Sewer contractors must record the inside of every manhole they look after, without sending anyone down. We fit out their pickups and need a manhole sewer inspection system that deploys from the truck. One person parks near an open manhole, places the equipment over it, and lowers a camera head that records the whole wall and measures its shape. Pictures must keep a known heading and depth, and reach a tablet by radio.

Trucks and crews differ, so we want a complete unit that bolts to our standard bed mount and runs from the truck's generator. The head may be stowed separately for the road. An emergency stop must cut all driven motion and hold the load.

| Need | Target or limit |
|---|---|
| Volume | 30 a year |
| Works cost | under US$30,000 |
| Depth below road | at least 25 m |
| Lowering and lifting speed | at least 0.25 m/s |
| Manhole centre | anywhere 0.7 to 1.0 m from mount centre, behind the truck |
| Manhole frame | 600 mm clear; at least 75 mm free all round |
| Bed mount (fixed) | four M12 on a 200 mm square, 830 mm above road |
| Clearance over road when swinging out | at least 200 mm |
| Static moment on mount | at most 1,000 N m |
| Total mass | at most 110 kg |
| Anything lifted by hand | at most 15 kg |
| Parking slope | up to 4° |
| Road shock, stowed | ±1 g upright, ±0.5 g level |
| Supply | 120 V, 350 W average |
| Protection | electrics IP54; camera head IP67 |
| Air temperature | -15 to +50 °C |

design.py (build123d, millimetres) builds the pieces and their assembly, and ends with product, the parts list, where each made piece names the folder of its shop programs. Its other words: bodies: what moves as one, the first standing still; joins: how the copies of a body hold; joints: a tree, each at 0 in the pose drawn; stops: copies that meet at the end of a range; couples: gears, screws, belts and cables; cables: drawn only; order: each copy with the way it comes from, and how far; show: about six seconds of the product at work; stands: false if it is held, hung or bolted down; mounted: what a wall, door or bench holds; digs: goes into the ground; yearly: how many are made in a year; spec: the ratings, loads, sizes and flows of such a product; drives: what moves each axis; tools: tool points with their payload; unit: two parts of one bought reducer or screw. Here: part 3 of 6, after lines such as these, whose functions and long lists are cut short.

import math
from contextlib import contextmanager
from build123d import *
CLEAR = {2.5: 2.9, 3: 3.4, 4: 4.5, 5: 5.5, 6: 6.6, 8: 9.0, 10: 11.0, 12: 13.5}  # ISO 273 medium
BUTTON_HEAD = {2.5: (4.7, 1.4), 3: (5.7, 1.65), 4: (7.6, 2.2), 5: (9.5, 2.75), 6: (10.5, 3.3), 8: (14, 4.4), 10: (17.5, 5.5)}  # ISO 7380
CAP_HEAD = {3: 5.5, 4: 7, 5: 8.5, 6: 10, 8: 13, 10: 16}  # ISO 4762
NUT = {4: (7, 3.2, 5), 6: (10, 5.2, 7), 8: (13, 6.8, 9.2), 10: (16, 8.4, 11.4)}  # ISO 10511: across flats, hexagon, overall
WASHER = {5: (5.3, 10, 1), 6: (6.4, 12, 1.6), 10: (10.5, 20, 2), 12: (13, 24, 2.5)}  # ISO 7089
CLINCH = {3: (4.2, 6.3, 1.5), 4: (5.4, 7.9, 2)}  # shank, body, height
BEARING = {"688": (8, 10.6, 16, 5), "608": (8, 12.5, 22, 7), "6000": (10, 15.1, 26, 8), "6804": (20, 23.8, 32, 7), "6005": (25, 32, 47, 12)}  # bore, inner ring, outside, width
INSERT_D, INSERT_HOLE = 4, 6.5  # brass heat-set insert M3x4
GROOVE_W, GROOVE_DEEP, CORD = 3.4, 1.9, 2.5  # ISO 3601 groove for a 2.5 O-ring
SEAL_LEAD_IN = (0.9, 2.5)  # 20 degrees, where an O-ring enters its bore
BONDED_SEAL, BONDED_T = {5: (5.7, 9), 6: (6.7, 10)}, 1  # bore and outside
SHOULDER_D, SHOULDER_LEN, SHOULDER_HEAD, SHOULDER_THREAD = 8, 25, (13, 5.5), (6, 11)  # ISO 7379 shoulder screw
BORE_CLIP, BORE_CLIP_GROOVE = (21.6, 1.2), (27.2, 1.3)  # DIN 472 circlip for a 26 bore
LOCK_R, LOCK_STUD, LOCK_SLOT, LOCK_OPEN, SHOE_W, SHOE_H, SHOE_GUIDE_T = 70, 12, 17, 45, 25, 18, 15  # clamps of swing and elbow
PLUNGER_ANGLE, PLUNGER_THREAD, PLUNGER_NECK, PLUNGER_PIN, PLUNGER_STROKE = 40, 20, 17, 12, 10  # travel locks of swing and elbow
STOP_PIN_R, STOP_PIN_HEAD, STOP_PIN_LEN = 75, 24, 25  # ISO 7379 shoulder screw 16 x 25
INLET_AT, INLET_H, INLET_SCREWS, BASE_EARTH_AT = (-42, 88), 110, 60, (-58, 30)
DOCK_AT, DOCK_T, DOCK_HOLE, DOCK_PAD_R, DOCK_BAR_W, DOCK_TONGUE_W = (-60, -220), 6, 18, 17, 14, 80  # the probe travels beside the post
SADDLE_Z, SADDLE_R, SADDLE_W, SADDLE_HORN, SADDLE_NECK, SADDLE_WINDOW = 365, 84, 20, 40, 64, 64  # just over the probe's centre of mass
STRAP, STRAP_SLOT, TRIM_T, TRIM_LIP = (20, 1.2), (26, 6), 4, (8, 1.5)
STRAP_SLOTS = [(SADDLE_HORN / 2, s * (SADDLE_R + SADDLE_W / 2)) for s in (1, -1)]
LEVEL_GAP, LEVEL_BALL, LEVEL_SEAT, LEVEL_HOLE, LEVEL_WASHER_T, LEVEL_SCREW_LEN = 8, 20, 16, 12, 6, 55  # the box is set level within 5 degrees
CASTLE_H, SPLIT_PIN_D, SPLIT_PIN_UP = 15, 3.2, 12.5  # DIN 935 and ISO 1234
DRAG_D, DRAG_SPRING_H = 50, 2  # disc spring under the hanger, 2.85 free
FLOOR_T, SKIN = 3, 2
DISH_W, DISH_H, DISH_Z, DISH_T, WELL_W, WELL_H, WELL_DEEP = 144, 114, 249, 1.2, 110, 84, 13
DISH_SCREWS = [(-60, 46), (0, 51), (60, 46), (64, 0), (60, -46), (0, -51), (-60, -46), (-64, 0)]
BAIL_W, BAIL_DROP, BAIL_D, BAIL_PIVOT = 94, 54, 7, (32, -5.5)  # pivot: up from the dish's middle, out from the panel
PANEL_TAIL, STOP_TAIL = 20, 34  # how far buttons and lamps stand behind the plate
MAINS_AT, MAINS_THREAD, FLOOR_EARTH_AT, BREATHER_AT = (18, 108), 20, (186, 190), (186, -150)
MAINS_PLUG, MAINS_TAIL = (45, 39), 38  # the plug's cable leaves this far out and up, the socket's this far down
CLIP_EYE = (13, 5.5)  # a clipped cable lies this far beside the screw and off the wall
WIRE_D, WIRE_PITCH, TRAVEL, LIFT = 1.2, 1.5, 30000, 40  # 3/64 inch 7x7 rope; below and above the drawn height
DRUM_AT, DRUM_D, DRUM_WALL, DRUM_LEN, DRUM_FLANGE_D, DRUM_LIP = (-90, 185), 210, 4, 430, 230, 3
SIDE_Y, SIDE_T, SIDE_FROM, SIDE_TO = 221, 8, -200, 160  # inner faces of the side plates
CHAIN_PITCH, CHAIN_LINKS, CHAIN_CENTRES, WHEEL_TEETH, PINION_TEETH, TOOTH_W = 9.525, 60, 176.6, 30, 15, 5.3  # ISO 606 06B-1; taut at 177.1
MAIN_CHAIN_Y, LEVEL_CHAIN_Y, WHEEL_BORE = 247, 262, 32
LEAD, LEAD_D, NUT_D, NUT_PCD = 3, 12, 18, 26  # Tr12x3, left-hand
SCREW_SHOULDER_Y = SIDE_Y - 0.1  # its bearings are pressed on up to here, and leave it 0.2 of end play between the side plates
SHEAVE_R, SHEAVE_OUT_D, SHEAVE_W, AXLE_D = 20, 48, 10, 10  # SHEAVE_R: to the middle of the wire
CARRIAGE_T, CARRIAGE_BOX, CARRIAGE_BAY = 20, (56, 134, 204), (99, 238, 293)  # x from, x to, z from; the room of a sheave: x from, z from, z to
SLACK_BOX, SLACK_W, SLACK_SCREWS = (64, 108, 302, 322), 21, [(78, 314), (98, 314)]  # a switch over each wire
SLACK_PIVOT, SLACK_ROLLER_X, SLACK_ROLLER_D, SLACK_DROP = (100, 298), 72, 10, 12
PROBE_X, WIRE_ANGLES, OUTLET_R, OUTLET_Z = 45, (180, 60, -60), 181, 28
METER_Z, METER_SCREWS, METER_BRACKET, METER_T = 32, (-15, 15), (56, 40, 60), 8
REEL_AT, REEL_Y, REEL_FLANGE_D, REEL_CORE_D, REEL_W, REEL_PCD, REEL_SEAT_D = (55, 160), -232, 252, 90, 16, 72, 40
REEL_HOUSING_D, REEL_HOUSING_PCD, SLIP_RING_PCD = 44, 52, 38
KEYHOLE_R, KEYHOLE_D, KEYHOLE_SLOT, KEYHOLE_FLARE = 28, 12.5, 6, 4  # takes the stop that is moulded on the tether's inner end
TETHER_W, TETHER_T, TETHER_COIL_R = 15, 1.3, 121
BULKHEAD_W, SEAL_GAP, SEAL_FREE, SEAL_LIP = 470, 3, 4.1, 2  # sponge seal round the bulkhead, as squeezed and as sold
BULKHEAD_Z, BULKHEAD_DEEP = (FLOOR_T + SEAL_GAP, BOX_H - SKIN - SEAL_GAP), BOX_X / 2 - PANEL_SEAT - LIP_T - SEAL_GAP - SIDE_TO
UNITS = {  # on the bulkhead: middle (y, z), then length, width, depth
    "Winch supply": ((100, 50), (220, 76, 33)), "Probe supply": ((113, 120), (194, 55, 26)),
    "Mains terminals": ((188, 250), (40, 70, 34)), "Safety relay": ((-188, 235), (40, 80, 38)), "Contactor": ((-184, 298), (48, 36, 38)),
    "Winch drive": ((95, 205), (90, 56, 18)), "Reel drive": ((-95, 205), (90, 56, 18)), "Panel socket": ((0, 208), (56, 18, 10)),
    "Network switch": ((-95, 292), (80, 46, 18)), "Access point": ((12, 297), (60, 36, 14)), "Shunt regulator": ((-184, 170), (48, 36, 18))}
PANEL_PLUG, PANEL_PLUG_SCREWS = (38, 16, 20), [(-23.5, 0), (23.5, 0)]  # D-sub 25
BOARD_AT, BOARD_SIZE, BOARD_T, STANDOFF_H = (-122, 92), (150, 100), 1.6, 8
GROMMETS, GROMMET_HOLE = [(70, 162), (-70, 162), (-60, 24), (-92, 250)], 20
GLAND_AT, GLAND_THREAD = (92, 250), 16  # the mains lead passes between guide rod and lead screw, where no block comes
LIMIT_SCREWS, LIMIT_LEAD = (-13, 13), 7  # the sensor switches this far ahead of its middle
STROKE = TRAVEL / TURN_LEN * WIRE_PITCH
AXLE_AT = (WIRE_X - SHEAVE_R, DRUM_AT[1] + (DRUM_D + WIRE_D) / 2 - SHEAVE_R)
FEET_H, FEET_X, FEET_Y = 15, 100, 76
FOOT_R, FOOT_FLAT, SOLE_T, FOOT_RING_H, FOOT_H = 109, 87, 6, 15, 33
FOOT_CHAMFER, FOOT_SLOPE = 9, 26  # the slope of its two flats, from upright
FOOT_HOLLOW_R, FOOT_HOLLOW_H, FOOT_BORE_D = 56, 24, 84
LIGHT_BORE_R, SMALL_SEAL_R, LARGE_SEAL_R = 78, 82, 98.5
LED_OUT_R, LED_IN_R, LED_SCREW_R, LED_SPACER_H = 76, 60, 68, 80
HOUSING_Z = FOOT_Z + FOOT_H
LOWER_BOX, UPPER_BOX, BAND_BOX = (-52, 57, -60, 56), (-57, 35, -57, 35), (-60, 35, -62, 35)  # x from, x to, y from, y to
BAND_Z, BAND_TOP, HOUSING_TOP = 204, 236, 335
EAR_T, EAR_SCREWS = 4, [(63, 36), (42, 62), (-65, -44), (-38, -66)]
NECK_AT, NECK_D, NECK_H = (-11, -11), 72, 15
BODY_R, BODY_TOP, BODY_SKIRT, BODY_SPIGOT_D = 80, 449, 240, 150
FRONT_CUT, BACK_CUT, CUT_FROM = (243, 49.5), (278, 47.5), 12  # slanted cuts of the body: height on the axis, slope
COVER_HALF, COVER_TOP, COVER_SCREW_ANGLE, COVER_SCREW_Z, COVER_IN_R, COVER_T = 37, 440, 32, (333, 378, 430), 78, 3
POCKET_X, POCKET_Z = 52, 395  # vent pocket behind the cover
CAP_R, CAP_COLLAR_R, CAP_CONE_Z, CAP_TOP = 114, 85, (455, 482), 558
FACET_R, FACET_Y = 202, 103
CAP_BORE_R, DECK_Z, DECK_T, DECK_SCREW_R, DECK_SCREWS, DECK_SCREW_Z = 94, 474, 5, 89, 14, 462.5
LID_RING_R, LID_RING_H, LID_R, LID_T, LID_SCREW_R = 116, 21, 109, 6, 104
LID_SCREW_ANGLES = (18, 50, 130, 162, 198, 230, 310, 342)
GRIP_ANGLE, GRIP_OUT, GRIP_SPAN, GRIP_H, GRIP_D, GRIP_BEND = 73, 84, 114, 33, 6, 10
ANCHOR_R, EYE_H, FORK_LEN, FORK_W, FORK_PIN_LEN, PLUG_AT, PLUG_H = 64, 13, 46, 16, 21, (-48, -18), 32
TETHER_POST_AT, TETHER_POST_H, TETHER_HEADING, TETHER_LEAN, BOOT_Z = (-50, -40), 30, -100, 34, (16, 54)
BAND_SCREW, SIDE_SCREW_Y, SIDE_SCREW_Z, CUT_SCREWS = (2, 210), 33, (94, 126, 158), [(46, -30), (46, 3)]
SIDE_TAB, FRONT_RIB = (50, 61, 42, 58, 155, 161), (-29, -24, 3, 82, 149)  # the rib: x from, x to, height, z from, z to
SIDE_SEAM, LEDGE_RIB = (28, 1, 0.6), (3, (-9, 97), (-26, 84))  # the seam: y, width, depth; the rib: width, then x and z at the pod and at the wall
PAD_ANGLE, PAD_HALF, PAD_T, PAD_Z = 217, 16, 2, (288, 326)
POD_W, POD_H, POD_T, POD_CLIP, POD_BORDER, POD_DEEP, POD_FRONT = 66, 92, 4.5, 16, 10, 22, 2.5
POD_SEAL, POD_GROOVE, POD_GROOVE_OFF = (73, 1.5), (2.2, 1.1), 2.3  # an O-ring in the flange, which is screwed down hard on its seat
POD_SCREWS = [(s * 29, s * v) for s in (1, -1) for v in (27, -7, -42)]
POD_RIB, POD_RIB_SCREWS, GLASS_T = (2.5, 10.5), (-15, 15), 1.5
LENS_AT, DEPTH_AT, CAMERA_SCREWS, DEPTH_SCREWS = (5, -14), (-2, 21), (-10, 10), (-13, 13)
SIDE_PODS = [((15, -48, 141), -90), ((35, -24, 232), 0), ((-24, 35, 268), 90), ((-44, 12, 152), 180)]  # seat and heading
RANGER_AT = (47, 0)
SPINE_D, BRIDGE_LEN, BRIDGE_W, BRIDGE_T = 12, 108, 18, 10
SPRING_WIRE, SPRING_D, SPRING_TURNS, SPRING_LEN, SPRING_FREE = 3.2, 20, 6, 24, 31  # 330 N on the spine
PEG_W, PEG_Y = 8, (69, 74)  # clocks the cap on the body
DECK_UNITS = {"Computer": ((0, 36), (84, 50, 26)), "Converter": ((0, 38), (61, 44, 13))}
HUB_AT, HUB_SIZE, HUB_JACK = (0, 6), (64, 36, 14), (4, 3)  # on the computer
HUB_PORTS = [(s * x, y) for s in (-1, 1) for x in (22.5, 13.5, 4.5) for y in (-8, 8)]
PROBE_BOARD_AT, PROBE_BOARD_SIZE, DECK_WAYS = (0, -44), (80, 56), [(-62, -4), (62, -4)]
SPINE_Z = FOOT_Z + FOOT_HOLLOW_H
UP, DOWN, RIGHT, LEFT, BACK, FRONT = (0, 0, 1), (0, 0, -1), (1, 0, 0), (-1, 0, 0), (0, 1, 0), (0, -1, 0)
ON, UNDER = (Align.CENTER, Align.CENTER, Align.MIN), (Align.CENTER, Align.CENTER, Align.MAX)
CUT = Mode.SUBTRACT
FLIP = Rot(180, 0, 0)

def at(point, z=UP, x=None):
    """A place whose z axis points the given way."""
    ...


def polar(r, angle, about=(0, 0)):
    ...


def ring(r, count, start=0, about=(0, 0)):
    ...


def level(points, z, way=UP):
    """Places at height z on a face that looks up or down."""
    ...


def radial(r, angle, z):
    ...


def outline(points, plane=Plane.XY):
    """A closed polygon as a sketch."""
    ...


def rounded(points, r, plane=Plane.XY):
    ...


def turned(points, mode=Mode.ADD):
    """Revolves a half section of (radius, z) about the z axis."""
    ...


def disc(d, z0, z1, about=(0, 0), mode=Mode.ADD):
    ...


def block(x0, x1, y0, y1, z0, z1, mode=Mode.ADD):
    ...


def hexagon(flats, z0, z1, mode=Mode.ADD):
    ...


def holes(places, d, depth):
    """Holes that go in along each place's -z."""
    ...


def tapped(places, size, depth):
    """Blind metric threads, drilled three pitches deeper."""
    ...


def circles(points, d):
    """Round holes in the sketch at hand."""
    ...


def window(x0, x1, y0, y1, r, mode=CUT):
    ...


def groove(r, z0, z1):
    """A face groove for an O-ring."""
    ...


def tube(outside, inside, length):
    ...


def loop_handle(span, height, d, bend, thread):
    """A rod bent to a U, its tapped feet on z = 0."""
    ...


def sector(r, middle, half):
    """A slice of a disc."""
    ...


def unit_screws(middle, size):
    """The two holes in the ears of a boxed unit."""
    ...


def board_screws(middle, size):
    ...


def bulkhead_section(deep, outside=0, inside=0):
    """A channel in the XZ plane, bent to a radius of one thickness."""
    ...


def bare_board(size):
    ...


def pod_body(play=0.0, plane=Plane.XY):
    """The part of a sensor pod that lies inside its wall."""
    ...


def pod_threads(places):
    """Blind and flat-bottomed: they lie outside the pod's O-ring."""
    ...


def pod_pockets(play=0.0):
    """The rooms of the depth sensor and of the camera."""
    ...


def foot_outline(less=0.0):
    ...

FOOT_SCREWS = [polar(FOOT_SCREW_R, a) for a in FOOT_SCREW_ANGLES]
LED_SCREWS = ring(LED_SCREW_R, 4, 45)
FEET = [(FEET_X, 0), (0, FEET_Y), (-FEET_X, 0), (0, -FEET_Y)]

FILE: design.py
def make_sole_plate():
    with BuildPart() as piece:
        extrude(foot_outline(0.5), SOLE_T)
        groove(SMALL_SEAL_R, SOLE_T - GROOVE_DEEP, SOLE_T)
        extrude(pod_body(0.5, Plane(FLIP)), -SOLE_T, mode=CUT)
        holes(level(FOOT_SCREWS, SOLE_T), CLEAR[5], SOLE_T)
        pod_threads(level([(u, -v) for u, v in POD_SCREWS], 0, DOWN))
        holes(level(FEET, SOLE_T), 5, SOLE_T)
        holes(level([RANGER_AT], SOLE_T), 12, SOLE_T)
    return piece.part


def make_foot_diffuser():
    """A clear light guide: the LEDs shine into its polished bore, and its frosted rim spreads the light."""
    with BuildPart() as piece:
        with BuildSketch():
            add(foot_outline())
            circles([(0, 0)], 2 * LIGHT_BORE_R)
            circles(FOOT_SCREWS, CLEAR[6])
        extrude(amount=FOOT_RING_H)
    return piece.part


def make_foot():
    """z = 0 is its underside."""
    lean, bore = math.tan(math.radians(FOOT_SLOPE)), FOOT_BORE_D / 2
    with BuildPart() as piece:
        turned([(FOOT_HOLLOW_R, 0), (FOOT_R, 0), (FOOT_R, FOOT_H - FOOT_CHAMFER), (FOOT_R - FOOT_CHAMFER, FOOT_H), (bore + SEAL_LEAD_IN[0], FOOT_H), (bore, FOOT_H - SEAL_LEAD_IN[1]),
                (bore, FOOT_HOLLOW_H), (FOOT_HOLLOW_R, FOOT_HOLLOW_H)])
        for s in (1, -1):
            extrude(outline([(s * FOOT_FLAT, 0), (s * FOOT_FLAT, 2), (s * (FOOT_FLAT - (FOOT_H - 2) * lean), FOOT_H), (s * 2 * FOOT_R, FOOT_H), (s * 2 * FOOT_R, 0)], Plane.YZ), FOOT_R, both=True, mode=CUT)
        groove(SMALL_SEAL_R, 0, GROOVE_DEEP)
        tapped(level(FOOT_SCREWS, 0, DOWN), 5, 11)
        tapped(level(LED_SCREWS, 0, DOWN), 3, 7)
        tapped(level(EAR_SCREWS, FOOT_H), 4, 8)
    return piece.part


def make_led_ring():
    with BuildPart() as piece:
        with BuildSketch():
            Circle(LED_OUT_R)
            circles([(0, 0)], 2 * LED_IN_R)
            circles(LED_SCREWS, 3.2)
        extrude(amount=BOARD_T)
    return piece.part


def make_spine_bridge():
    with BuildPart() as piece:
        with BuildSketch():
            Circle(BRIDGE_LEN / 2 + 1.5)
            Rectangle(2 * BRIDGE_LEN, BRIDGE_W, mode=Mode.INTERSECT)
            circles([(0, 0)], CLEAR[6])
        extrude(amount=BRIDGE_T)
    return piece.part


SPINE_LEN = DECK_Z + DECK_T + SPRING_LEN + 16 - SPINE_Z


def make_spine():
    """The tie rod that holds foot, sensor housing, body and cap together; its spring follows the nylon, which grows 1.5 more than it in 45 degrees."""
    r = SPINE_D / 2
    with BuildPart() as piece:
        turned([(0, 0), (r, 0), (r, SPINE_LEN - 29), (5, SPINE_LEN - 28), (5, SPINE_LEN - 1), (4, SPINE_LEN), (0, SPINE_LEN)])
        tapped([at((0, 0, 0), DOWN)], 6, 15)
    return piece.part


def side_pod_places():
    return [Plane(origin=seat, z_dir=(*polar(1, heading), 0), x_dir=(*polar(1, heading + 90), 0)).location for seat, heading in SIDE_PODS]


def core_outline(play, plane):
    """The sensor housing's upper half in plan, with two corners cut off."""
    x0, x1, y0, y1 = (v + s * play for v, s in zip(UPPER_BOX, (-1, 1, -1, 1)))
    return outline([(x0 + 13, y0), (x1, y0), (x1, y1 - 24), (x1 - 24, y1), (x0, y1), (x0, y0 + 13)], plane)


def neck_groove(d, z, about=(0, 0)):
    with Locations((*about, z)):
        add(tube(d + 4, d - 2 * GROOVE_DEEP, GROOVE_W), mode=CUT)


NECK_GROOVES = {"Foot neck seal": (FOOT_BORE_D, HOUSING_Z - 6, (0, 0)), "Body neck seal": (NECK_D, HOUSING_TOP + 6, NECK_AT), "Cap seal": (BODY_SPIGOT_D, BODY_TOP + 4, (0, 0))}
HOUSING_SCREWS = [at((BAND_SCREW[0], BAND_BOX[2], BAND_SCREW[1]), FRONT)] + [at((LOWER_BOX[1], SIDE_SCREW_Y, z), RIGHT) for z in SIDE_SCREW_Z]
BODY_SCREWS = [Pos(x, y, FRONT_CUT[0] + x * math.tan(math.radians(FRONT_CUT[1]))) * Rot(0, 180 - FRONT_CUT[1], 0) for x, y in CUT_SCREWS]


def make_sensor_housing():
    """At its height in the probe. Four pods look out of it, a quarter turn apart and at different heights; their seats are milled flat."""
    x0, x1, y0, y1 = LOWER_BOX
    (front, _), (right, _), (back, _), (left, _) = SIDE_PODS
    with BuildPart() as piece:
        extrude(outline([(x0, y0), (x1, y0), (x1, y1 - 4), (x1 - 4, y1), (x0 + 4, y1), (x0, y1 - 4)], Plane.XY.offset(HOUSING_Z)), BAND_Z + 16 - HOUSING_Z)
        extrude(core_outline(0, Plane.XY.offset(BAND_Z)), HOUSING_TOP - BAND_Z)
        block(*BAND_BOX, BAND_Z, BAND_TOP)
        extrude(outline([(BAND_BOX[0], BAND_Z), (x0, BAND_Z - 16), (x0, BAND_Z)], Plane.XZ.offset(-y0)), -30)
        # the recesses that clear each pod's view
        extrude(outline([(right[0], 186), (x1 + 11, 156), (x1 + 11, HOUSING_TOP), (right[0], HOUSING_TOP)], Plane.XZ), 100, both=True, mode=CUT)
        extrude(outline([(back[1], 220), (y1 + 10, 192), (y1 + 10, HOUSING_TOP), (back[1], HOUSING_TOP)], Plane.YZ), 100, both=True, mode=CUT)
        extrude(outline([(front[1], 93), (y0 - 4, 82), (y0 - 4, 198), (front[1], 189)], Plane.YZ.offset(-24)), 100, mode=CUT)
        extrude(outline([(left[0], 104), (x0 - 10, 92), (x0 - 10, BAND_Z), (left[0], 200)], Plane.XZ.offset(28)), -100, mode=CUT)
        # the cheek between the two upper recesses
        with BuildPart(mode=Mode.PRIVATE) as cheek:
            extrude(outline([(30, 11), (35, 11), (45, 28), (53, 54), (28, 54), (11, 35), (11, 30)], Plane.XY.offset(160)), 110)
            split(bisect_by=Plane(origin=(26, 20, 267), z_dir=(0.8, 0.6, 0.66)), keep=Keep.BOTTOM)
        add(cheek.part)
        block(*SIDE_TAB)
        rib_from, rib_to, rib, low, high = FRONT_RIB
        extrude(outline([(y0, low), (y0 - rib, low + rib), (y0 - rib, high - 2 * rib), (y0, high)], Plane.YZ.offset(rib_from)), rib_to - rib_from)
        extrude(outline([(y0, BAND_Z - 18), (BAND_BOX[2], BAND_Z), (y0, BAND_Z)], Plane.YZ.offset(x0)), rib_to - 2 - x0)
        width, top, toe = LEDGE_RIB
        loft([outline([(x - width / 2, low - 4), (x + width / 2, low - 4), (x + width / 2, z), (x - width / 2, z)], Plane.XZ.offset(-y)) for (x, z), y in ((top, front[1]), (toe, y0))])
        seam, width, depth = SIDE_SEAM
        block(x1 - depth, x1, seam - width / 2, seam + width / 2, HOUSING_Z + EAR_T, BAND_Z, CUT)
        for s, pair in ((1, EAR_SCREWS[:2]), (-1, EAR_SCREWS[2:])):
            (ax, ay), (bx, by) = pair
            extrude(rounded([(ax + s * 6, ay - s * 7), (ax + s * 6, by + s * 5), (bx - s * 7, by + s * 5), (bx - s * 7, ay - s * 7)], 5, Plane.XY.offset(HOUSING_Z)), EAR_T)
        disc(FOOT_BORE_D - 0.4, HOUSING_Z - 8, HOUSING_Z)
        disc(NECK_D - 0.4, HOUSING_TOP, HOUSING_TOP + NECK_H, NECK_AT)
        neck_groove(*NECK_GROOVES["Foot neck seal"])
        neck_groove(*NECK_GROOVES["Body neck seal"])
        # the dry room
        disc(FOOT_BORE_D - 12, HOUSING_Z - 8, HOUSING_Z + 8, mode=CUT)
        block(-36, x1 - 4, -40, y1 - 4, HOUSING_Z + 5, 160, CUT)
        block(x1 - 10, x1 - 4, SIDE_SCREW_Y - 5, SIDE_SCREW_Y + 5, HOUSING_Z + 5, 160)
        extrude(outline([(-36, -40), (27, -40), (27, 27), (-36, 27)], Plane.XY.offset(150)), 62, mode=CUT)
        extrude(outline([(-42, -52), (27, -52), (27, 10), (10, 27), (-52, 27), (-52, -42)], Plane.XY.offset(208)), HOUSING_TOP - 213, mode=CUT)
        disc(NECK_D - 12, HOUSING_TOP - 6, HOUSING_TOP + NECK_H, NECK_AT, CUT)
        for place in side_pod_places():
            extrude(pod_body(0.5, Plane(place)), -POD_DEEP - 2, mode=CUT)
            holes([place * Pos(u, v) for u, v in POD_SCREWS], INSERT_D, INSERT_HOLE)
        holes(level(EAR_SCREWS, HOUSING_Z + EAR_T), CLEAR[4], EAR_T)
        holes(HOUSING_SCREWS, INSERT_D, INSERT_HOLE)
    return piece.part


def slanted_cut(cut, plane, lift=0.0):
    """What lies beyond CUT_FROM and under a slanted face of the body."""
    height = lambda u: cut[0] + lift + u * math.tan(math.radians(cut[1]))
    extrude(outline([(CUT_FROM, 150), (2 * BODY_R, 150), (2 * BODY_R, height(2 * BODY_R)), (CUT_FROM, height(CUT_FROM))], plane), 2 * BODY_R, both=True, mode=CUT)


def cover_shell(play, outside):
    """A strip of the body's wall about +x."""
    half = COVER_HALF + math.degrees(play / BODY_R)
    with BuildPart(mode=Mode.PRIVATE) as piece:
        with BuildSketch(Plane.XY.offset(300)):
            Circle(outside)
            Circle(COVER_IN_R, mode=CUT)
            Polygon((0, 0), polar(2 * BODY_R, -half), polar(2 * BODY_R, half), align=None, mode=Mode.INTERSECT)
        extrude(amount=COVER_TOP + play - 300)
    return piece.part


def cover_screw_places(r):
    return [radial(r, s * COVER_SCREW_ANGLE, z + (20 if s > 0 and z == COVER_SCREW_Z[0] else 0)) for s in (1, -1) for z in COVER_SCREW_Z]


def make_upper_body():
    """At its height in the probe; it slides down over the sensor housing."""
    spigot, floor = BODY_SPIGOT_D / 2 - 0.2, HOUSING_TOP + NECK_H
    with BuildPart() as piece:
        turned([(0, BAND_Z + 8), (52, BAND_Z + 8), (BODY_R, BODY_SKIRT), (BODY_R, BODY_TOP), (spigot, BODY_TOP), (spigot, BODY_TOP + 11), (spigot - 1, BODY_TOP + 12), (0, BODY_TOP + 12)])
        neck_groove(*NECK_GROOVES["Cap seal"])
        extrude(Pos(0, 0, PAD_Z[0]) * sector(BODY_R + PAD_T, PAD_ANGLE, PAD_HALF), PAD_Z[1] - PAD_Z[0], dir=UP)
        slanted_cut(FRONT_CUT, Plane.XZ)
        slanted_cut(BACK_CUT, Plane.YZ)
        extrude(core_outline(0.3, Plane.XY.offset(BAND_Z)), HOUSING_TOP - BAND_Z, mode=CUT)
        block(BAND_BOX[0] - 0.3, BAND_BOX[1], BAND_BOX[2] - 0.3, BAND_BOX[3], BAND_Z, BAND_TOP + 0.5, CUT)
        disc(NECK_D, HOUSING_TOP, floor + 1, NECK_AT, CUT)
        with Locations((*NECK_AT, HOUSING_TOP)):
            Cone(NECK_D / 2 + SEAL_LEAD_IN[0], NECK_D / 2, SEAL_LEAD_IN[1], align=ON, mode=CUT)
        with BuildPart(mode=Mode.PRIVATE) as room:
            turned([(0, floor), (55, floor), (69, floor + 16), (69, BODY_TOP + 12), (0, BODY_TOP + 12)])
            block(POCKET_X - 6, BODY_R, -24, 24, floor, POCKET_Z + 24, CUT)
        add(room.part, mode=CUT)
        block(POCKET_X, BODY_R, -19, 19, POCKET_Z - 19, POCKET_Z + 19, CUT)
        holes([at((POCKET_X, 0, POCKET_Z), RIGHT)], 12.4, 6)
        add(cover_shell(0.3, BODY_R + 2), mode=CUT)
        block(-10, 10, *PEG_Y, BODY_TOP + 10, DECK_Z - 1)
        block(-PEG_W / 2, PEG_W / 2, *PEG_Y, DECK_Z - 1, DECK_Z + DECK_T)
        holes(cover_screw_places(COVER_IN_R + 0.1) + BODY_SCREWS, INSERT_D, INSERT_HOLE)
    return piece.part


def make_body_cover():
    with BuildPart() as piece:
        add(cover_shell(0, COVER_IN_R + COVER_T))
        slanted_cut(FRONT_CUT, Plane.XZ, 1)
        slanted_cut(BACK_CUT, Plane.YZ, 1)
        holes(cover_screw_places(COVER_IN_R + COVER_T + 1), CLEAR[3], COVER_T + 2)
    return piece.part


def facets(z0, z1, more=0.0):
    """Trims a round piece to the cap's two shallow facets."""
    with BuildSketch(Plane.XY.offset(z0)) as plan:
        with Locations((0, FACET_Y - FACET_R)):
            Circle(FACET_R + more)
        with Locations((0, FACET_R - FACET_Y)):
            Circle(FACET_R + more, mode=Mode.INTERSECT)
    extrude(plan.sketch, z1 - z0, mode=Mode.INTERSECT)


LID_SCREWS, ANCHORS = [polar(LID_SCREW_R, a) for a in LID_SCREW_ANGLES], [polar(ANCHOR_R, a) for a in WIRE_ANGLES]
DECK_SCREW_POINTS = ring(DECK_SCREW_R, DECK_SCREWS, 10)
GRIPS = [Rot(0, 0, GRIP_ANGLE + turn) * Pos(GRIP_OUT, 0) * Rot(0, 0, 90) for turn in (0, 180)]
GRIP_FEET = [tuple((grip * Pos(s * GRIP_SPAN / 2, 0)).position)[:2] for grip in GRIPS for s in (1, -1)]


def make_cap():
    """At its height in the probe."""
    bore = BODY_SPIGOT_D / 2
    with BuildPart() as piece:
        turned([(bore + SEAL_LEAD_IN[0], BODY_TOP), (CAP_COLLAR_R, BODY_TOP), (CAP_COLLAR_R, CAP_CONE_Z[0]), (CAP_R, CAP_CONE_Z[1]), (CAP_R, CAP_TOP),
                (CAP_BORE_R, CAP_TOP), (CAP_BORE_R, DECK_Z), (bore, DECK_Z), (bore, BODY_TOP + SEAL_LEAD_IN[1])])
        facets(BODY_TOP, CAP_TOP)
        groove(LARGE_SEAL_R, CAP_TOP - GROOVE_DEEP, CAP_TOP)
        tapped(level(LID_SCREWS, CAP_TOP), 4, 10)
        holes(level(DECK_SCREW_POINTS, DECK_Z), CLEAR[3], DECK_Z - BODY_TOP)
        holes(level(DECK_SCREW_POINTS, DECK_SCREW_Z), 6, DECK_SCREW_Z - BODY_TOP)
    return piece.part

def make_cap_diffuser():
    """A clear light guide, as the foot's."""
    with BuildPart() as piece:
        turned([(LIGHT_BORE_R, 0), (LID_RING_R, 0), (LID_RING_R, LID_RING_H - 9), (LID_R, LID_RING_H), (LIGHT_BORE_R, LID_RING_H)])
        facets(0, LID_RING_H, LID_RING_R - CAP_R)
        holes(level(LID_SCREWS, LID_RING_H), CLEAR[5], LID_RING_H)
        holes(level(GRIP_FEET, LID_RING_H), 7, 3)
    return piece.part


def make_lid():
    with BuildPart() as piece:
        disc(2 * LID_R, 0, LID_T)
        facets(0, LID_T)
        groove(SMALL_SEAL_R, 0, GROOVE_DEEP)
        extrude(pod_body(0.5), LID_T, mode=CUT)
        holes(level(LID_SCREWS, LID_T), CLEAR[4], LID_T)
        holes(level(GRIP_FEET, LID_T), CLEAR[3], LID_T)
        pod_threads(level(POD_SCREWS, LID_T))
        holes(level(ANCHORS + [TETHER_POST_AT], LID_T), CLEAR[6], LID_T)
        holes(level([PLUG_AT], LID_T), 12, LID_T)
    return piece.part


def make_probe_handle():
    return loop_handle(GRIP_SPAN, GRIP_H, GRIP_D, GRIP_BEND, 3)


DECK_THREADS = DECK_SCREW_POINTS + LED_SCREWS + board_screws(PROBE_BOARD_AT, PROBE_BOARD_SIZE) + [p for unit in DECK_UNITS.values() for p in unit_screws(*unit)]


def make_deck():
    with BuildPart() as piece:
        with BuildSketch():
            Circle(CAP_BORE_R - 0.4)
            circles([(0, 0)], SPINE_D + 0.6)
            window(-PEG_W / 2 - 0.5, PEG_W / 2 + 0.5, PEG_Y[0] - 0.8, PEG_Y[1] + 0.8, 0.5)
            circles(DECK_WAYS, 20)
            circles(DECK_THREADS, 3)
        extrude(amount=DECK_T)
    return piece.part


def make_probe_board():
    return bare_board(PROBE_BOARD_SIZE)


# ================================================================ bought pieces
def solid_of(points):
    with BuildPart() as piece:
        turned(points)
    return piece.part


def shank(size, length):
    return [(0, -length), (0.39 * size, -length), (size / 2, 0.12 * size - length), (size / 2, 0)]


def button_screw(size, length):
    d, h = BUTTON_HEAD[size]
    with BuildPart() as piece:
        turned([*shank(size, length), (d / 2, 0), (d / 2, 0.15 * h), (0.45 * d, 0.42 * h), (0.36 * d, 0.72 * h), (0.23 * d, h), (0, h)])
        hexagon(0.62 * size, 0.4 * h, h, CUT)
    return piece.part


def cap_screw(size, length):
    r = CAP_HEAD[size] / 2
    with BuildPart() as piece:
        turned([*shank(size, length), (r, 0), (r, 0.9 * size), (0.9 * r, size), (0, size)])
        hexagon(0.8 * size, 0.45 * size, size, CUT)
    return piece.part


def flat_screw(size, length):
    with BuildPart() as piece:
        turned([*shank(size, length)[:3], (size / 2, -0.62 * size), (1.12 * size, 0), (0, 0)])
        hexagon(0.62 * size, -0.44 * size, 0, CUT)
    return piece.part


def set_screw(size, length):
    with BuildPart() as piece:
        turned([*shank(size, length), (0, 0)])
        hexagon(size / 2, -0.4 * length, 0, CUT)
    return piece.part


def lock_nut(size):
    flats, h, overall = NUT[size]
    with BuildPart() as piece:
        hexagon(flats, 0, h)
        turned([(0, h), (0.47 * flats, h), (0.4 * flats, overall), (0, overall)])
        disc(size, 0, overall, mode=CUT)
    return piece.part


def washer(size):
    bore, outside, t = WASHER[size]
    return tube(outside, bore, t)


def clinch_nut(size):
    neck, body, h = CLINCH[size]
    return solid_of([(size / 2, -0.9), (neck / 2, -0.9), (neck / 2, 0), (body / 2, 0), (body / 2, h), (size / 2, h)])


def inner_ring(name):
    bore, inner, _, width = BEARING[name]
    return tube(inner, bore, width)


def outer_ring(name):
    _, inner, outside, width = BEARING[name]
    r, race, seal = outside / 2, outside / 2 - 0.12 * (outside - inner) - 0.5, inner / 2 + 0.1
    return solid_of([(seal, 0.3), (race, 0.3), (race, 0), (r, 0), (r, width), (race, width), (race, width - 0.3), (seal, width - 0.3)])


def dowel(d, length):
    return solid_of([(0, 0), (0.4 * d, 0), (d / 2, 0.1 * d), (d / 2, length - 0.1 * d), (0.4 * d, length), (0, length)])


def o_ring(bore):
    with BuildPart() as piece:
        Torus((bore + CORD) / 2, CORD / 2)
    return piece.part


def neck_seal(name):
    """An O-ring as it is stretched on the root of its groove."""
    return o_ring(NECK_GROOVES[name][0] - 2 * GROOVE_DEEP)


def make_pod_seal():
    """An O-ring as it lies in a pod's groove."""
    with BuildPart() as piece:
        path = pod_body(POD_GROOVE_OFF).wire()
        with BuildSketch(Plane(origin=path @ 0, z_dir=path % 0)):
            Circle(POD_SEAL[1] / 2)
        sweep(path=path)
    return piece.part


def key(width, height, length):
    """DIN 6885 A, lying along z on x = 0."""
    with BuildPart() as piece:
        with BuildSketch(Plane.YZ):
            SlotOverall(length, width, rotation=90)
        extrude(amount=height)
    return piece.part


def make_base_bolt():
    with BuildPart() as piece:
        turned([*shank(12, 45), (0, 0)])
        hexagon(18, 0, 7.5)
    return piece.part


def make_disc_spring():
    return solid_of([(5.1, 0.3), (11.5, 0), (11.5, 1.25), (5.1, 1.55)])


def make_hanger_spring():
    cone = DRAG_SPRING_H - 1.25
    return solid_of([(12.7, 0), (20, 0), (DRAG_D / 2, cone), (DRAG_D / 2, DRAG_SPRING_H), (20, 1.25), (12.7, 1.25)])


def make_stop_pin():
    """z = 0 is its shoulder."""
    top = STOP_PIN_LEN + 11
    with BuildPart() as piece:
        turned([*shank(12, 18), (8, 0), (8, STOP_PIN_LEN), (STOP_PIN_HEAD / 2, STOP_PIN_LEN), (STOP_PIN_HEAD / 2, top), (0, top)])
        hexagon(8, top - 6, top, CUT)
    return piece.part


def make_shoulder_screw():
    """z = 0 is its shoulder."""
    r, head, top = SHOULDER_D / 2 - 0.01, SHOULDER_HEAD[0] / 2, SHOULDER_LEN + SHOULDER_HEAD[1]
    with BuildPart() as piece:
        turned([*shank(*SHOULDER_THREAD), (r, 0), (r, SHOULDER_LEN), (head, SHOULDER_LEN), (head, top), (0, top)])
        hexagon(4, top - 3.3, top, CUT)
    return piece.part


def make_saddle_trim():
    """A U of rubber on the saddle's edge."""
    r, (lip, t) = SADDLE_R, TRIM_LIP
    with BuildPart() as piece:
        revolve(outline([(TRIM_T - r, -t), (-r - lip, -t), (-r - lip, 0), (-r, 0), (-r, DOCK_T), (-r - lip, DOCK_T), (-r - lip, DOCK_T + t), (TRIM_T - r, DOCK_T + t)],
                        Plane.XZ.rotated((0, 0, -90))), Axis.Z, 180)
    return piece.part


def make_dock_strap():
    """A loop of webbing through both slots, drawn tight across the empty saddle."""
    (x, y), (width, t) = STRAP_SLOTS[0], STRAP
    half = y - STRAP_SLOT[1] / 2
    with BuildPart() as piece:
        with BuildSketch(Plane.YZ.offset(x)):
            window(-half - t, half + t, -t, DOCK_T + t, t, Mode.ADD)
            with Locations((0, DOCK_T / 2)):
                Rectangle(2 * half, DOCK_T, mode=CUT)
        extrude(amount=width / 2, both=True)
        block(x - width / 2 - 3, x + width / 2 + 3, -16, 16, DOCK_T - t, DOCK_T + 8)  # the cam buckle
    return piece.part


def make_clamp_lever():
    """Its handle points along +x."""
    with BuildPart() as piece:
        turned([*shank(LOCK_STUD, 25), (11, 0), (11, 14), (15, 15), (13, 50), (10, 52), (0, 52)])
        extrude(rounded([(5, 32), (108, 64), (106, 75), (5, 50)], 3, Plane.XZ), 7, both=True)
    return piece.part


def make_index_plunger():
    """z = 0 is the seat of its hexagon."""
    with BuildPart() as piece:
        turned([(0, -PLUNGER_NECK), (PLUNGER_THREAD / 2, -PLUNGER_NECK), (PLUNGER_THREAD / 2, 0), (9, 0), (9, 30), (0, 30)])
        hexagon(22, 0, 10)
        turned([(0, -PLUNGER_NECK), (PLUNGER_PIN / 2 + 0.03, -PLUNGER_NECK), (PLUNGER_PIN / 2 + 0.03, 2 - PLUNGER_STROKE), (7.5, 2 - PLUNGER_STROKE), (7.5, 6), (4.05, 6), (4.05, 30), (0, 30)], CUT)
    return piece.part


def make_plunger_pin():
    """Drawn back, in its rest position."""
    r, knob = PLUNGER_PIN / 2, 30 + PLUNGER_STROKE
    return solid_of([(0, -PLUNGER_NECK), (r - 1, -PLUNGER_NECK), (r, 1 - PLUNGER_NECK), (r, 2), (7.4, 2), (7.4, 6), (4, 6), (4, knob), (9, knob), (9, knob + 10),
                     (16, knob + 14), (16, knob + 20), (12, knob + 22), (0, knob + 22)])


def make_grease_nipple():
    with BuildPart() as piece:
        turned([*shank(6, 5.5), (2.4, 0), (2.4, 6), (3.25, 7.5), (3.25, 9), (1.8, 10.5), (0, 10.5)])
        hexagon(7, 0, 3)
    return piece.part


def make_levelling_ball():
    with BuildPart() as piece:
        Sphere(LEVEL_BALL / 2)
    return piece.part


def make_levelling_screw():
    return solid_of([*shank(8, LEVEL_SCREW_LEN), (8, 0), (8, 7), (15, 7), (15, 15), (14, 16), (0, 16)])


def make_castle_nut():
    with BuildPart() as piece:
        hexagon(18, 0, 10)
        disc(16, 10, CASTLE_H)
        disc(12, 0, CASTLE_H, mode=CUT)
        with Locations(*[Pos(0, 0, 10) * Rot(0, 0, 60 * k) for k in range(3)]):
            Box(3.5, 20, CASTLE_H, align=ON, mode=CUT)
    return piece.part


def make_split_pin():
    """Along z, with its legs spread."""
    with BuildPart() as piece:
        disc(SPLIT_PIN_D - 0.3, -9.5, 9)
        block(-1.3, 1.3, -5, 5, -9.8, -8.4)
        with Locations(at((0, 0, 11), RIGHT)):
            Cylinder(2.9, 2.6)
            Cylinder(1.4, 2.6, mode=CUT)
    return piece.part


def bonded_seal(size):
    bore, outside = BONDED_SEAL[size]
    return tube(outside, bore, BONDED_T)


def make_bay_seal():
    """A U of sponge rubber round the bulkhead's edge."""
    low, high = BULKHEAD_Z
    with BuildPart() as piece:
        extrude(Pos(0, high + SEAL_FREE) * bulkhead_section(BULKHEAD_DEEP + SEAL_FREE, 3, 1), high - low + 2 * SEAL_FREE, dir=FRONT)
        extrude(Pos(0, high) * bulkhead_section(BULKHEAD_DEEP), high - low, dir=FRONT, mode=CUT)
        block(-BULKHEAD_W, BULKHEAD_W, low + SEAL_LIP, high - SEAL_LIP, -2 * SKIN, BULKHEAD_DEEP - SEAL_LIP, CUT)
    return piece.part


def make_spine_spring():
    r = (SPRING_D - SPRING_WIRE) / 2
    with BuildPart() as piece:
        with BuildLine() as coil:
            Helix(SPRING_LEN / SPRING_TURNS, SPRING_LEN, r)
        with BuildSketch(Plane(origin=coil.line @ 0, z_dir=coil.line % 0)):
            Circle(SPRING_WIRE / 2)
        sweep(path=coil.line, is_frenet=True)
        block(-SPRING_D, SPRING_D, -SPRING_D, SPRING_D, 0, SPRING_LEN, Mode.INTERSECT)
    return piece.part


def make_power_inlet():
    with BuildPart() as piece:
        block(-22, 22, -24, 24, 0, INLET_H)
        block(-24, -22, -15, 15, 85, 100)  # test and reset keys
        block(-29, -22, -9, 9, 54, 79)  # the breaker's rocker, under its boot
        block(-8, 8, -35, 35, 0, 3)
        disc(18, INLET_H, INLET_H + 16)
        with Locations(at((-22, 0, 30), LEFT)):
            Cylinder(18, 14, align=ON)
            Cylinder(14, 14, align=ON, mode=CUT)
        holes(level([(0, s * INLET_SCREWS / 2) for s in (1, -1)], 3), CLEAR[4], 3)
    return piece.part


def make_cable_clip():
    """A P-clip; the cable runs along x."""
    with BuildPart() as piece:
        block(-6, 6, -6, CLIP_EYE[0], 0, 1.2)
        with Locations(at((0, *CLIP_EYE), RIGHT)):
            Cylinder(5.4, 12)
            Cylinder(4.2, 12, mode=CUT)
        disc(CLEAR[4], 0, 2, mode=CUT)
    return piece.part


def make_mains_socket():
    """Its wiring end is moulded over, in one with its lead."""
    with BuildPart() as piece:
        add(threaded_fitting(MAINS_THREAD, 14, 27, 22, 16))
        turned([(0, -14), (8.5, -14), (8.5, 8 - MAINS_TAIL), (5.5, -MAINS_TAIL), (0, -MAINS_TAIL)])
    return piece.part


def make_mains_gland():
    with BuildPart() as piece:
        turned([(0, -8), (GLAND_THREAD / 2, -8), (GLAND_THREAD / 2, 0), (7.6, 0), (7.6, 5.5), (10.6, 5.5), (10.6, 19), (10, 21), (7.6, 25), (0, 25)])
        hexagon(19, 0, 3.5)
        disc(8, -8, 25, mode=CUT)
    return piece.part


def make_mains_plug():
    """Angled; its cable leaves toward +y."""
    with BuildPart() as piece:
        turned([(0, 16), (11, 16), (11, 8), (15, 8), (15, 26), (13, 28), (13, 48), (11, 50), (0, 50)])
        with Locations(at((0, 0, MAINS_PLUG[1]), BACK)):
            Cylinder(9, MAINS_PLUG[0], align=ON)
    return piece.part


def thin_nut(size):
    with BuildPart() as piece:
        hexagon(size + 4, 0, 4)
        disc(size, 0, 4, mode=CUT)
    return piece.part


def make_grommet():
    """The leads are pushed through its membrane."""
    r = GROMMET_HOLE / 2
    return solid_of([(0, 0.5), (8, 0.5), (8, -2), (r, -2), (r + 1, 0), (r, 0), (r, SKIN), (r + 3, SKIN), (r + 3, SKIN + 2), (8, SKIN + 2), (8, 1.5), (0, 1.5)])


def make_handle_dish():
    up, out = BAIL_PIVOT
    with BuildPart() as piece:
        with BuildSketch():
            RectangleRounded(DISH_W, DISH_H, 12)
            circles(DISH_SCREWS, CLEAR[4])
        extrude(amount=DISH_T)
        with BuildSketch():
            RectangleRounded(WELL_W + 2 * DISH_T, WELL_H + 2 * DISH_T, 12)
        extrude(amount=-WELL_DEEP)
        with BuildSketch(Plane.XY.offset(DISH_T)):
            RectangleRounded(WELL_W, WELL_H, 11)
        extrude(amount=-WELL_DEEP, mode=CUT)
        block(-37, 37, 6, up, DISH_T - WELL_DEEP, 3 - WELL_DEEP)
        with Locations(at((-22, up, out), RIGHT), at((22, up, out), RIGHT)):
            Cylinder(6.3, 26)
            Cylinder(BAIL_D / 2 + 0.1, 26, mode=CUT)
        with Locations((-29, 15, 3 - WELL_DEEP), (29, 15, 3 - WELL_DEEP)):
            Cone(4.5, 2.5, 2, align=ON)
    return piece.part


def make_handle_bail():
    """Its pivot is the x axis; the heel stops it when it stands out."""
    with BuildPart() as piece:
        with BuildSketch(mode=Mode.PRIVATE) as loop:
            window(-BAIL_W / 2, BAIL_W / 2, -BAIL_DROP, 0, 6, Mode.ADD)
        with BuildSketch(Plane.YZ):
            Circle(BAIL_D / 2)
        sweep(path=loop.wire())
        block(-6, 6, 0, WELL_DEEP - 3 + BAIL_PIVOT[1] + 1.8, 0, 3)
    return piece.part


def make_handle_grip():
    return tube(12.5, BAIL_D, BAIL_W - 12)


def panel_part(bezel, height, size):
    """A round panel fitting: z = 0 is the plate's face."""
    # each panel fitting, the stop button too, is sold with a seal under its bezel, which is drawn as part of it
    r, body = bezel / 2, size / 2
    return solid_of([(0, -PANEL_TAIL), (body, -PANEL_TAIL), (body, 0), (r, 0), (r, 0.6 * height), (0.75 * r, 0.62 * height), (0.6 * r, height), (0, height)])


def panel_nut(size):
    with BuildPart() as piece:
        hexagon(size + 3, 0, 2.5)
        disc(size, 0, 2.5, mode=CUT)
    return piece.part


def make_push_button():
    return panel_part(17.5, 7, 12)


def make_reset_button():
    return panel_part(15, 4, 12)


def make_lamp():
    return panel_part(10, 4, 6)


def make_key_switch():
    with BuildPart() as piece:
        add(panel_part(19, 5, 16))
        block(-0.8, 0.8, -3.5, 3.5, 0, 5, CUT)
    return piece.part


def make_stop_switch():
    return solid_of([(0, -STOP_TAIL), (11, -STOP_TAIL), (11, 0), (29, 0), (29, 1), (15, 1), (14.5, 11), (0, 11)])


def make_stop_mushroom():
    return solid_of([(0, 11), (10, 11), (10, 15), (16, 16), (16, 24), (14, 29), (8, 31), (0, 31)])


def make_antenna_socket():
    return solid_of([(0, -PANEL_TAIL), (11, -PANEL_TAIL), (11, 0), (19, 0), (19, 10), (16, 14), (3, 14), (3, 19), (0, 19)])


def make_antenna():
    with BuildPart() as piece:
        disc(14, 14, 26)
        with Locations(at((0, -3, 23), (0, -0.74, 0.67))):
            Cylinder(4.5, 22, align=ON)
            with Locations((0, 0, 19)):
                Cylinder(6, 32, align=ON)
        disc(6, 14, 20, mode=CUT)
    return piece.part


def boxed_unit(size):
    """A closed unit with an ear at each end."""
    length, width, depth = size
    with BuildPart() as piece:
        with BuildSketch():
            RectangleRounded(length, width, 2)
        extrude(amount=depth)
        block(-length / 2 - 8, length / 2 + 8, -8, 8, 0, 2)
        holes(level(unit_screws((0, 0), size), 2), CLEAR[3], 2)
    return piece.part


def make_panel_socket():
    size = UNITS["Panel socket"][1]
    with BuildPart() as piece:
        add(boxed_unit(size))
        holes(level(PANEL_PLUG_SCREWS, size[2]), 3, 8)
    return piece.part


def make_panel_plug():
    length, width, height = PANEL_PLUG
    with BuildPart() as piece:
        block(-length / 2, length / 2, -width / 2, width / 2, 0, height)
        block(-length / 2 - 8, length / 2 + 8, -6, 6, 0, 2)
        holes(level(PANEL_PLUG_SCREWS, 2), CLEAR[3], 2)
    return piece.part


def make_computer():
    size = DECK_UNITS["Computer"][1]
    with BuildPart() as piece:
        add(boxed_unit(size))
        holes(level(unit_screws(HUB_AT, HUB_SIZE), size[2]), 3, 6)
    return piece.part


def make_camera_hub():
    """Its MMCX sockets look up."""
    with BuildPart() as piece:
        add(boxed_unit(HUB_SIZE))
        with Locations(*level(HUB_PORTS, HUB_SIZE[2])):
            Cylinder(HUB_JACK[0] / 2, HUB_JACK[1], align=ON)
    return piece.part


def make_limit_sensor():
    """Its slots set the switching point."""
    with BuildPart() as piece:
        with BuildSketch():
            Rectangle(38, 14)
            with Locations(*[(x, 0) for x in LIMIT_SCREWS]):
                SlotCenterToCenter(4, CLEAR[3], mode=CUT)
        extrude(amount=4)
        block(-7, 7, -7, 7, 0, 8)
    return piece.part


def wire_tangent():
    """The wire's run from under the measuring sheave to the top of the rear outlet: its rise in degrees."""
    run, rise = AXLE_AT[0] - PROBE_X + OUTLET_R, OUTLET_Z - METER_Z
    return math.degrees(math.atan2(rise, run) + math.asin(2 * SHEAVE_R / math.hypot(run, rise)))


RETURN_RISE = wire_tangent()
RETURN_FROM = polar(SHEAVE_R, -90 - RETURN_RISE, (AXLE_AT[0], METER_Z))
RETURN_Z = RETURN_FROM[1] + (RETURN_FROM[0] - PROBE_X) * math.tan(math.radians(RETURN_RISE))


def make_slack_switch():
    """Seen from the front, at its place in the box, with its wire on z = 0."""
    x, z = SLACK_PIVOT
    with BuildPart() as piece:
        block(*SLACK_BOX, -SLACK_W / 2, SLACK_W / 2)
        for s in (1, -1):
            block(x - 4, x + 4, z - 4, SLACK_BOX[2], s * 6, s * SLACK_W / 2)
        holes(level([SLACK_PIVOT], SLACK_W / 2), 3.1, SLACK_W)
        holes(level(SLACK_SCREWS, SLACK_W / 2), 4, SLACK_W)
    return piece.part


def make_slack_lever():
    """The taut wire holds it up against the switch's spring; its roller is drawn as part of it."""
    (x, z), roller = SLACK_PIVOT, (SLACK_ROLLER_X, AXLE_AT[1] + SHEAVE_R + (WIRE_D + SLACK_ROLLER_D) / 2)
    with BuildPart() as piece:
        extrude(outline([(x, z - 1), (x, z + 1), (roller[0], roller[1] + 1), (roller[0], roller[1] - 1)]), 5.9, both=True)
        disc(6, -5.9, 5.9, SLACK_PIVOT)
        disc(3, -SLACK_W / 2, SLACK_W / 2, SLACK_PIVOT)
        disc(SLACK_ROLLER_D, -5, 5, roller)
    return piece.part


def gearhead(d, length, pilot, pcd, size, shaft):
    """Its face lies on z = 0 and its body below."""
    with BuildPart() as piece:
        disc(d, -length, 0)
        disc(pilot - 0.05, 0, 1 if pilot < 30 else 3)
        disc(shaft + 0.06, -20, 3, mode=CUT)
        disc(shaft + 6, -20, -14, mode=CUT)
        holes(level(ring(pcd / 2, 4, 45), 0), size, 12)
    return piece.part


def output_shaft(d, length):
    return solid_of([(0, -19.9), (d / 2 + 2.5, -19.9), (d / 2 + 2.5, -14.1), (d / 2, -14.1), (d / 2, length), (0, length)])


def make_winch_output():
    """With its DIN 6885 key on +x."""
    with BuildPart() as piece:
        add(output_shaft(14, 30))
        with Locations((4, 0, 18)):
            add(key(5, 5, 20))
    return piece.part


def make_reel_output():
    """With a flat on +x."""
    with BuildPart() as piece:
        add(output_shaft(8, 16))
        block(3, 5, -4, 4, 3, 16, CUT)
    return piece.part


def can(d, z0, z1):
    return solid_of([(0, z0), (d / 2 - 2, z0), (d / 2, z0 + 2), (d / 2, z1), (0, z1)])


WINCH_MOTOR = (-80, -175, -210, -232)  # ends of gearhead, motor, brake and encoder
REEL_MOTOR = (-42, -118, -146)
SPROCKET_SCREW_Z = -9


def sprocket(teeth, bore, hub_d=None, length=TOOTH_W, keyway=None):
    """Its teeth lie about z = 0, a gap on +x, the hub with its set screw toward -z; a plate wheel has no hub."""
    hub_len = length - TOOTH_W / 2
    pitch_r = CHAIN_PITCH / 2 / math.sin(math.pi / teeth)
    gap = [(pitch_r - 3.2, -1.6), (pitch_r - 0.5, -3.4), (pitch_r + 4, -5), (pitch_r + 4, 5), (pitch_r - 0.5, 3.4), (pitch_r - 3.2, 1.6)]
    with BuildPart() as piece:
        with BuildSketch(Plane.XY.offset(-TOOTH_W / 2)):
            Circle(pitch_r + 2.4)
            with PolarLocations(0, teeth):
                Polygon(*gap, align=None, mode=CUT)
        extrude(amount=TOOTH_W)
        if hub_d:
            disc(hub_d, -hub_len, 0)
            holes([radial(hub_d / 2, 0, SPROCKET_SCREW_Z)], 4, hub_d / 2)
        disc(bore, -hub_len, TOOTH_W, mode=CUT)
        if keyway:
            block(0, bore / 2 + keyway[1], -keyway[0] / 2, keyway[0] / 2, -hub_len, TOOTH_W, CUT)
    return piece.part


def make_chain():
    """Round a wheel at the origin and a pinion on +x; its side plates are two bands."""
    big, small = (CHAIN_PITCH / 2 / math.sin(math.pi / z) for z in (WHEEL_TEETH, PINION_TEETH))
    leave = math.degrees(math.acos((big - small) / CHAIN_CENTRES))
    on_wheel = [polar(big, 180 - k * 360 / WHEEL_TEETH) for k in range(int((180 - leave) * WHEEL_TEETH / 360) + 2)]
    on_pinion = [polar(small, k * 360 / PINION_TEETH, (CHAIN_CENTRES, 0)) for k in range(int(leave * PINION_TEETH / 360) + 2)]
    a, b, count = Vector(on_wheel[-2]), Vector(on_pinion[-2]), CHAIN_LINKS // 2 + 4 - len(on_wheel) - len(on_pinion)
    half = on_wheel[:-1] + [tuple(a + (b - a) * (k / count))[:2] for k in range(1, count)] + on_pinion[-2::-1]
    pins = half + [(x, -y) for x, y in half[-2:0:-1]]
    with BuildPart() as piece:
        with BuildSketch(Plane.XY.offset(2.9), Plane.XY.offset(-5.4)):
            for more, mode in ((4, Mode.ADD), (-4, CUT)):
                with BuildLine():
                    ThreePointArc(polar(big + more, leave), (-big - more, 0), polar(big + more, -leave))
                    ThreePointArc(*[polar(small + more, turn, (CHAIN_CENTRES, 0)) for turn in (-leave, 0, leave)])
                    for s in (1, -1):
                        Line(polar(big + more, s * leave), polar(small + more, s * leave, (CHAIN_CENTRES, 0)))
                make_face(mode=mode)
        extrude(amount=2.5)
        with Locations(*pins):
            Cylinder(3.1, 6)
    return piece.part


def make_lead_screw():
    r, y = LEAD_D / 2, SCREW_SHOULDER_Y
    return solid_of([(0, -SIDE_Y - 7), (4, -SIDE_Y - 7), (4, -y), (r, -y), (r, y), (4, y), (4, LEVEL_CHAIN_Y + 3), (0, LEVEL_CHAIN_Y + 3)])


def make_lead_nut():
    with BuildPart() as piece:
        turned([(LEAD_D / 2 + 0.05, -CARRIAGE_T), (NUT_D / 2, -CARRIAGE_T), (NUT_D / 2, 0), (17, 0), (17, 5), (LEAD_D / 2 + 0.05, 5)])
        holes(level(ring(NUT_PCD / 2, 4, 45), 5), CLEAR[3], 5)
    return piece.part


def make_wire_coil():
    return tube(DRUM_D + 2 * WIRE_D, DRUM_D, round(STROKE + 3 * WIRE_PITCH))


def make_tether_coil():
    with BuildPart() as piece:
        add(tube(2 * TETHER_COIL_R, REEL_CORE_D, TETHER_W))
        block(KEYHOLE_R, REEL_CORE_D / 2 + 1, -TETHER_T / 2, TETHER_T / 2, 0, TETHER_W)
        disc(KEYHOLE_D - 0.5, 0, TETHER_W, (KEYHOLE_R, 0))
    return piece.part


def make_slip_ring():
    with BuildPart() as piece:
        disc(REEL_HOUSING_D, 0, 2.5)
        disc(24, 0, 42)
        disc(8.1, 0, 30, mode=CUT)
        disc(14, 10, 30, mode=CUT)
        holes(level(ring(SLIP_RING_PCD / 2, 3, 30), 2.5), CLEAR[3], 2.5)
    return piece.part


def make_slip_ring_rotor():
    return solid_of([(0, -12), (4, -12), (4, 10.1), (6.8, 10.1), (6.8, 29.9), (0, 29.9)])


def make_circlip():
    with BuildPart() as piece:
        add(tube(24, 19, 1.2))
        block(0, 13, -1.5, 1.5, 0, 1.2, CUT)
    return piece.part


def make_sheave_circlip():
    (inside, t), outside = BORE_CLIP, BORE_CLIP_GROOVE[0]
    with BuildPart() as piece:
        add(tube(outside, inside, t))
        block(0, outside, -3, 3, 0, t, CUT)
    return piece.part


def pod_window(which):
    with BuildPart() as piece:
        extrude(rounded(pod_pockets(0.2)[which], 3.5), -GLASS_T)
    return piece.part


def make_camera():
    """z = 0 is the sensor plate; an M12 x 0.5 lens of 130 degrees."""
    with BuildPart() as piece:
        block(-13, 13, -13, 13, 0, 6)
        turned([(0, 6), (8, 6), (8, 11), (10, 12), (10, 16.5), (6.5, 16.5), (6, 15.5), (3, 17), (0, 17.3)])
        holes(level([(u, -u) for u in CAMERA_SCREWS], 0, DOWN), 2.5, 5)
    return piece.part


def make_depth_sensor():
    with BuildPart() as piece:
        block(-17, 17, -8, 8, 0, 13)
        disc(9, 13, 16.5, (-11, 0))
        disc(12, 13, 16.5, (10, 0))
        holes(level([(u, 0) for u in DEPTH_SCREWS], 0, DOWN), 2.5, 5)
    return piece.part


def threaded_fitting(size, inside, flats, head_d, head_h):
    """Screws in along -z up to its hexagon."""
    with BuildPart() as piece:
        disc(size, -inside, 0)
        hexagon(flats, 0, 4)
        disc(head_d, 4, head_h)
    return piece.part


def make_probe_foot():
    height = FEET_H - BONDED_T
    return solid_of([(0, -6), (2.5, -6), (2.5, 0), (8, 0), (8, height - 2), (6, height), (0, height)])


def make_eye_bolt():
    """The eye's hole runs along y."""
    with BuildPart() as piece:
        turned([(0, -18), (3, -18), (3, 0), (6.5, 0), (6.5, 2), (4, 5), (0, 5)])
        with Locations(at((0, 0, EYE_H - BONDED_T), FRONT)):
            Cylinder(8, 6)
            Cylinder(3.1, 6, mode=CUT)
    return piece.part


def fork(stem):
    """A fork about the y axis, from the half section of its stem; a ball lock pin goes through both cheeks."""
    with BuildPart() as piece:
        turned([(0, 0), (6, 0), *stem])
        with Locations(at((0, 0, 0), FRONT)):
            Cylinder(6.5, FORK_W)
            Cylinder(3.1, FORK_W, mode=CUT)
        block(-7, 7, -3.2, 3.2, -7, 9.5, CUT)
    return piece.part


def make_fork_pin():
    """Its two balls stand out behind the fork until the button is pressed."""
    with BuildPart() as piece:
        turned([*shank(6, FORK_PIN_LEN), (4.5, 0), (4.5, 4), (2, 4), (2, 6), (0, 6)])
        with Locations((2.5, 0, -FORK_W - 1), (-2.5, 0, -FORK_W - 1)):
            Sphere(1)
    return piece.part


def make_wire_fork():
    return fork([(6, 15), (4, 19), (4, FORK_LEN - 10), (2, FORK_LEN), (0, FORK_LEN)])


def make_tether_fork():
    """Potted on the tether's aramid braid, it takes the reel's pull off the plug."""
    return fork([(6, BOOT_Z[0]), (0, BOOT_Z[0])])
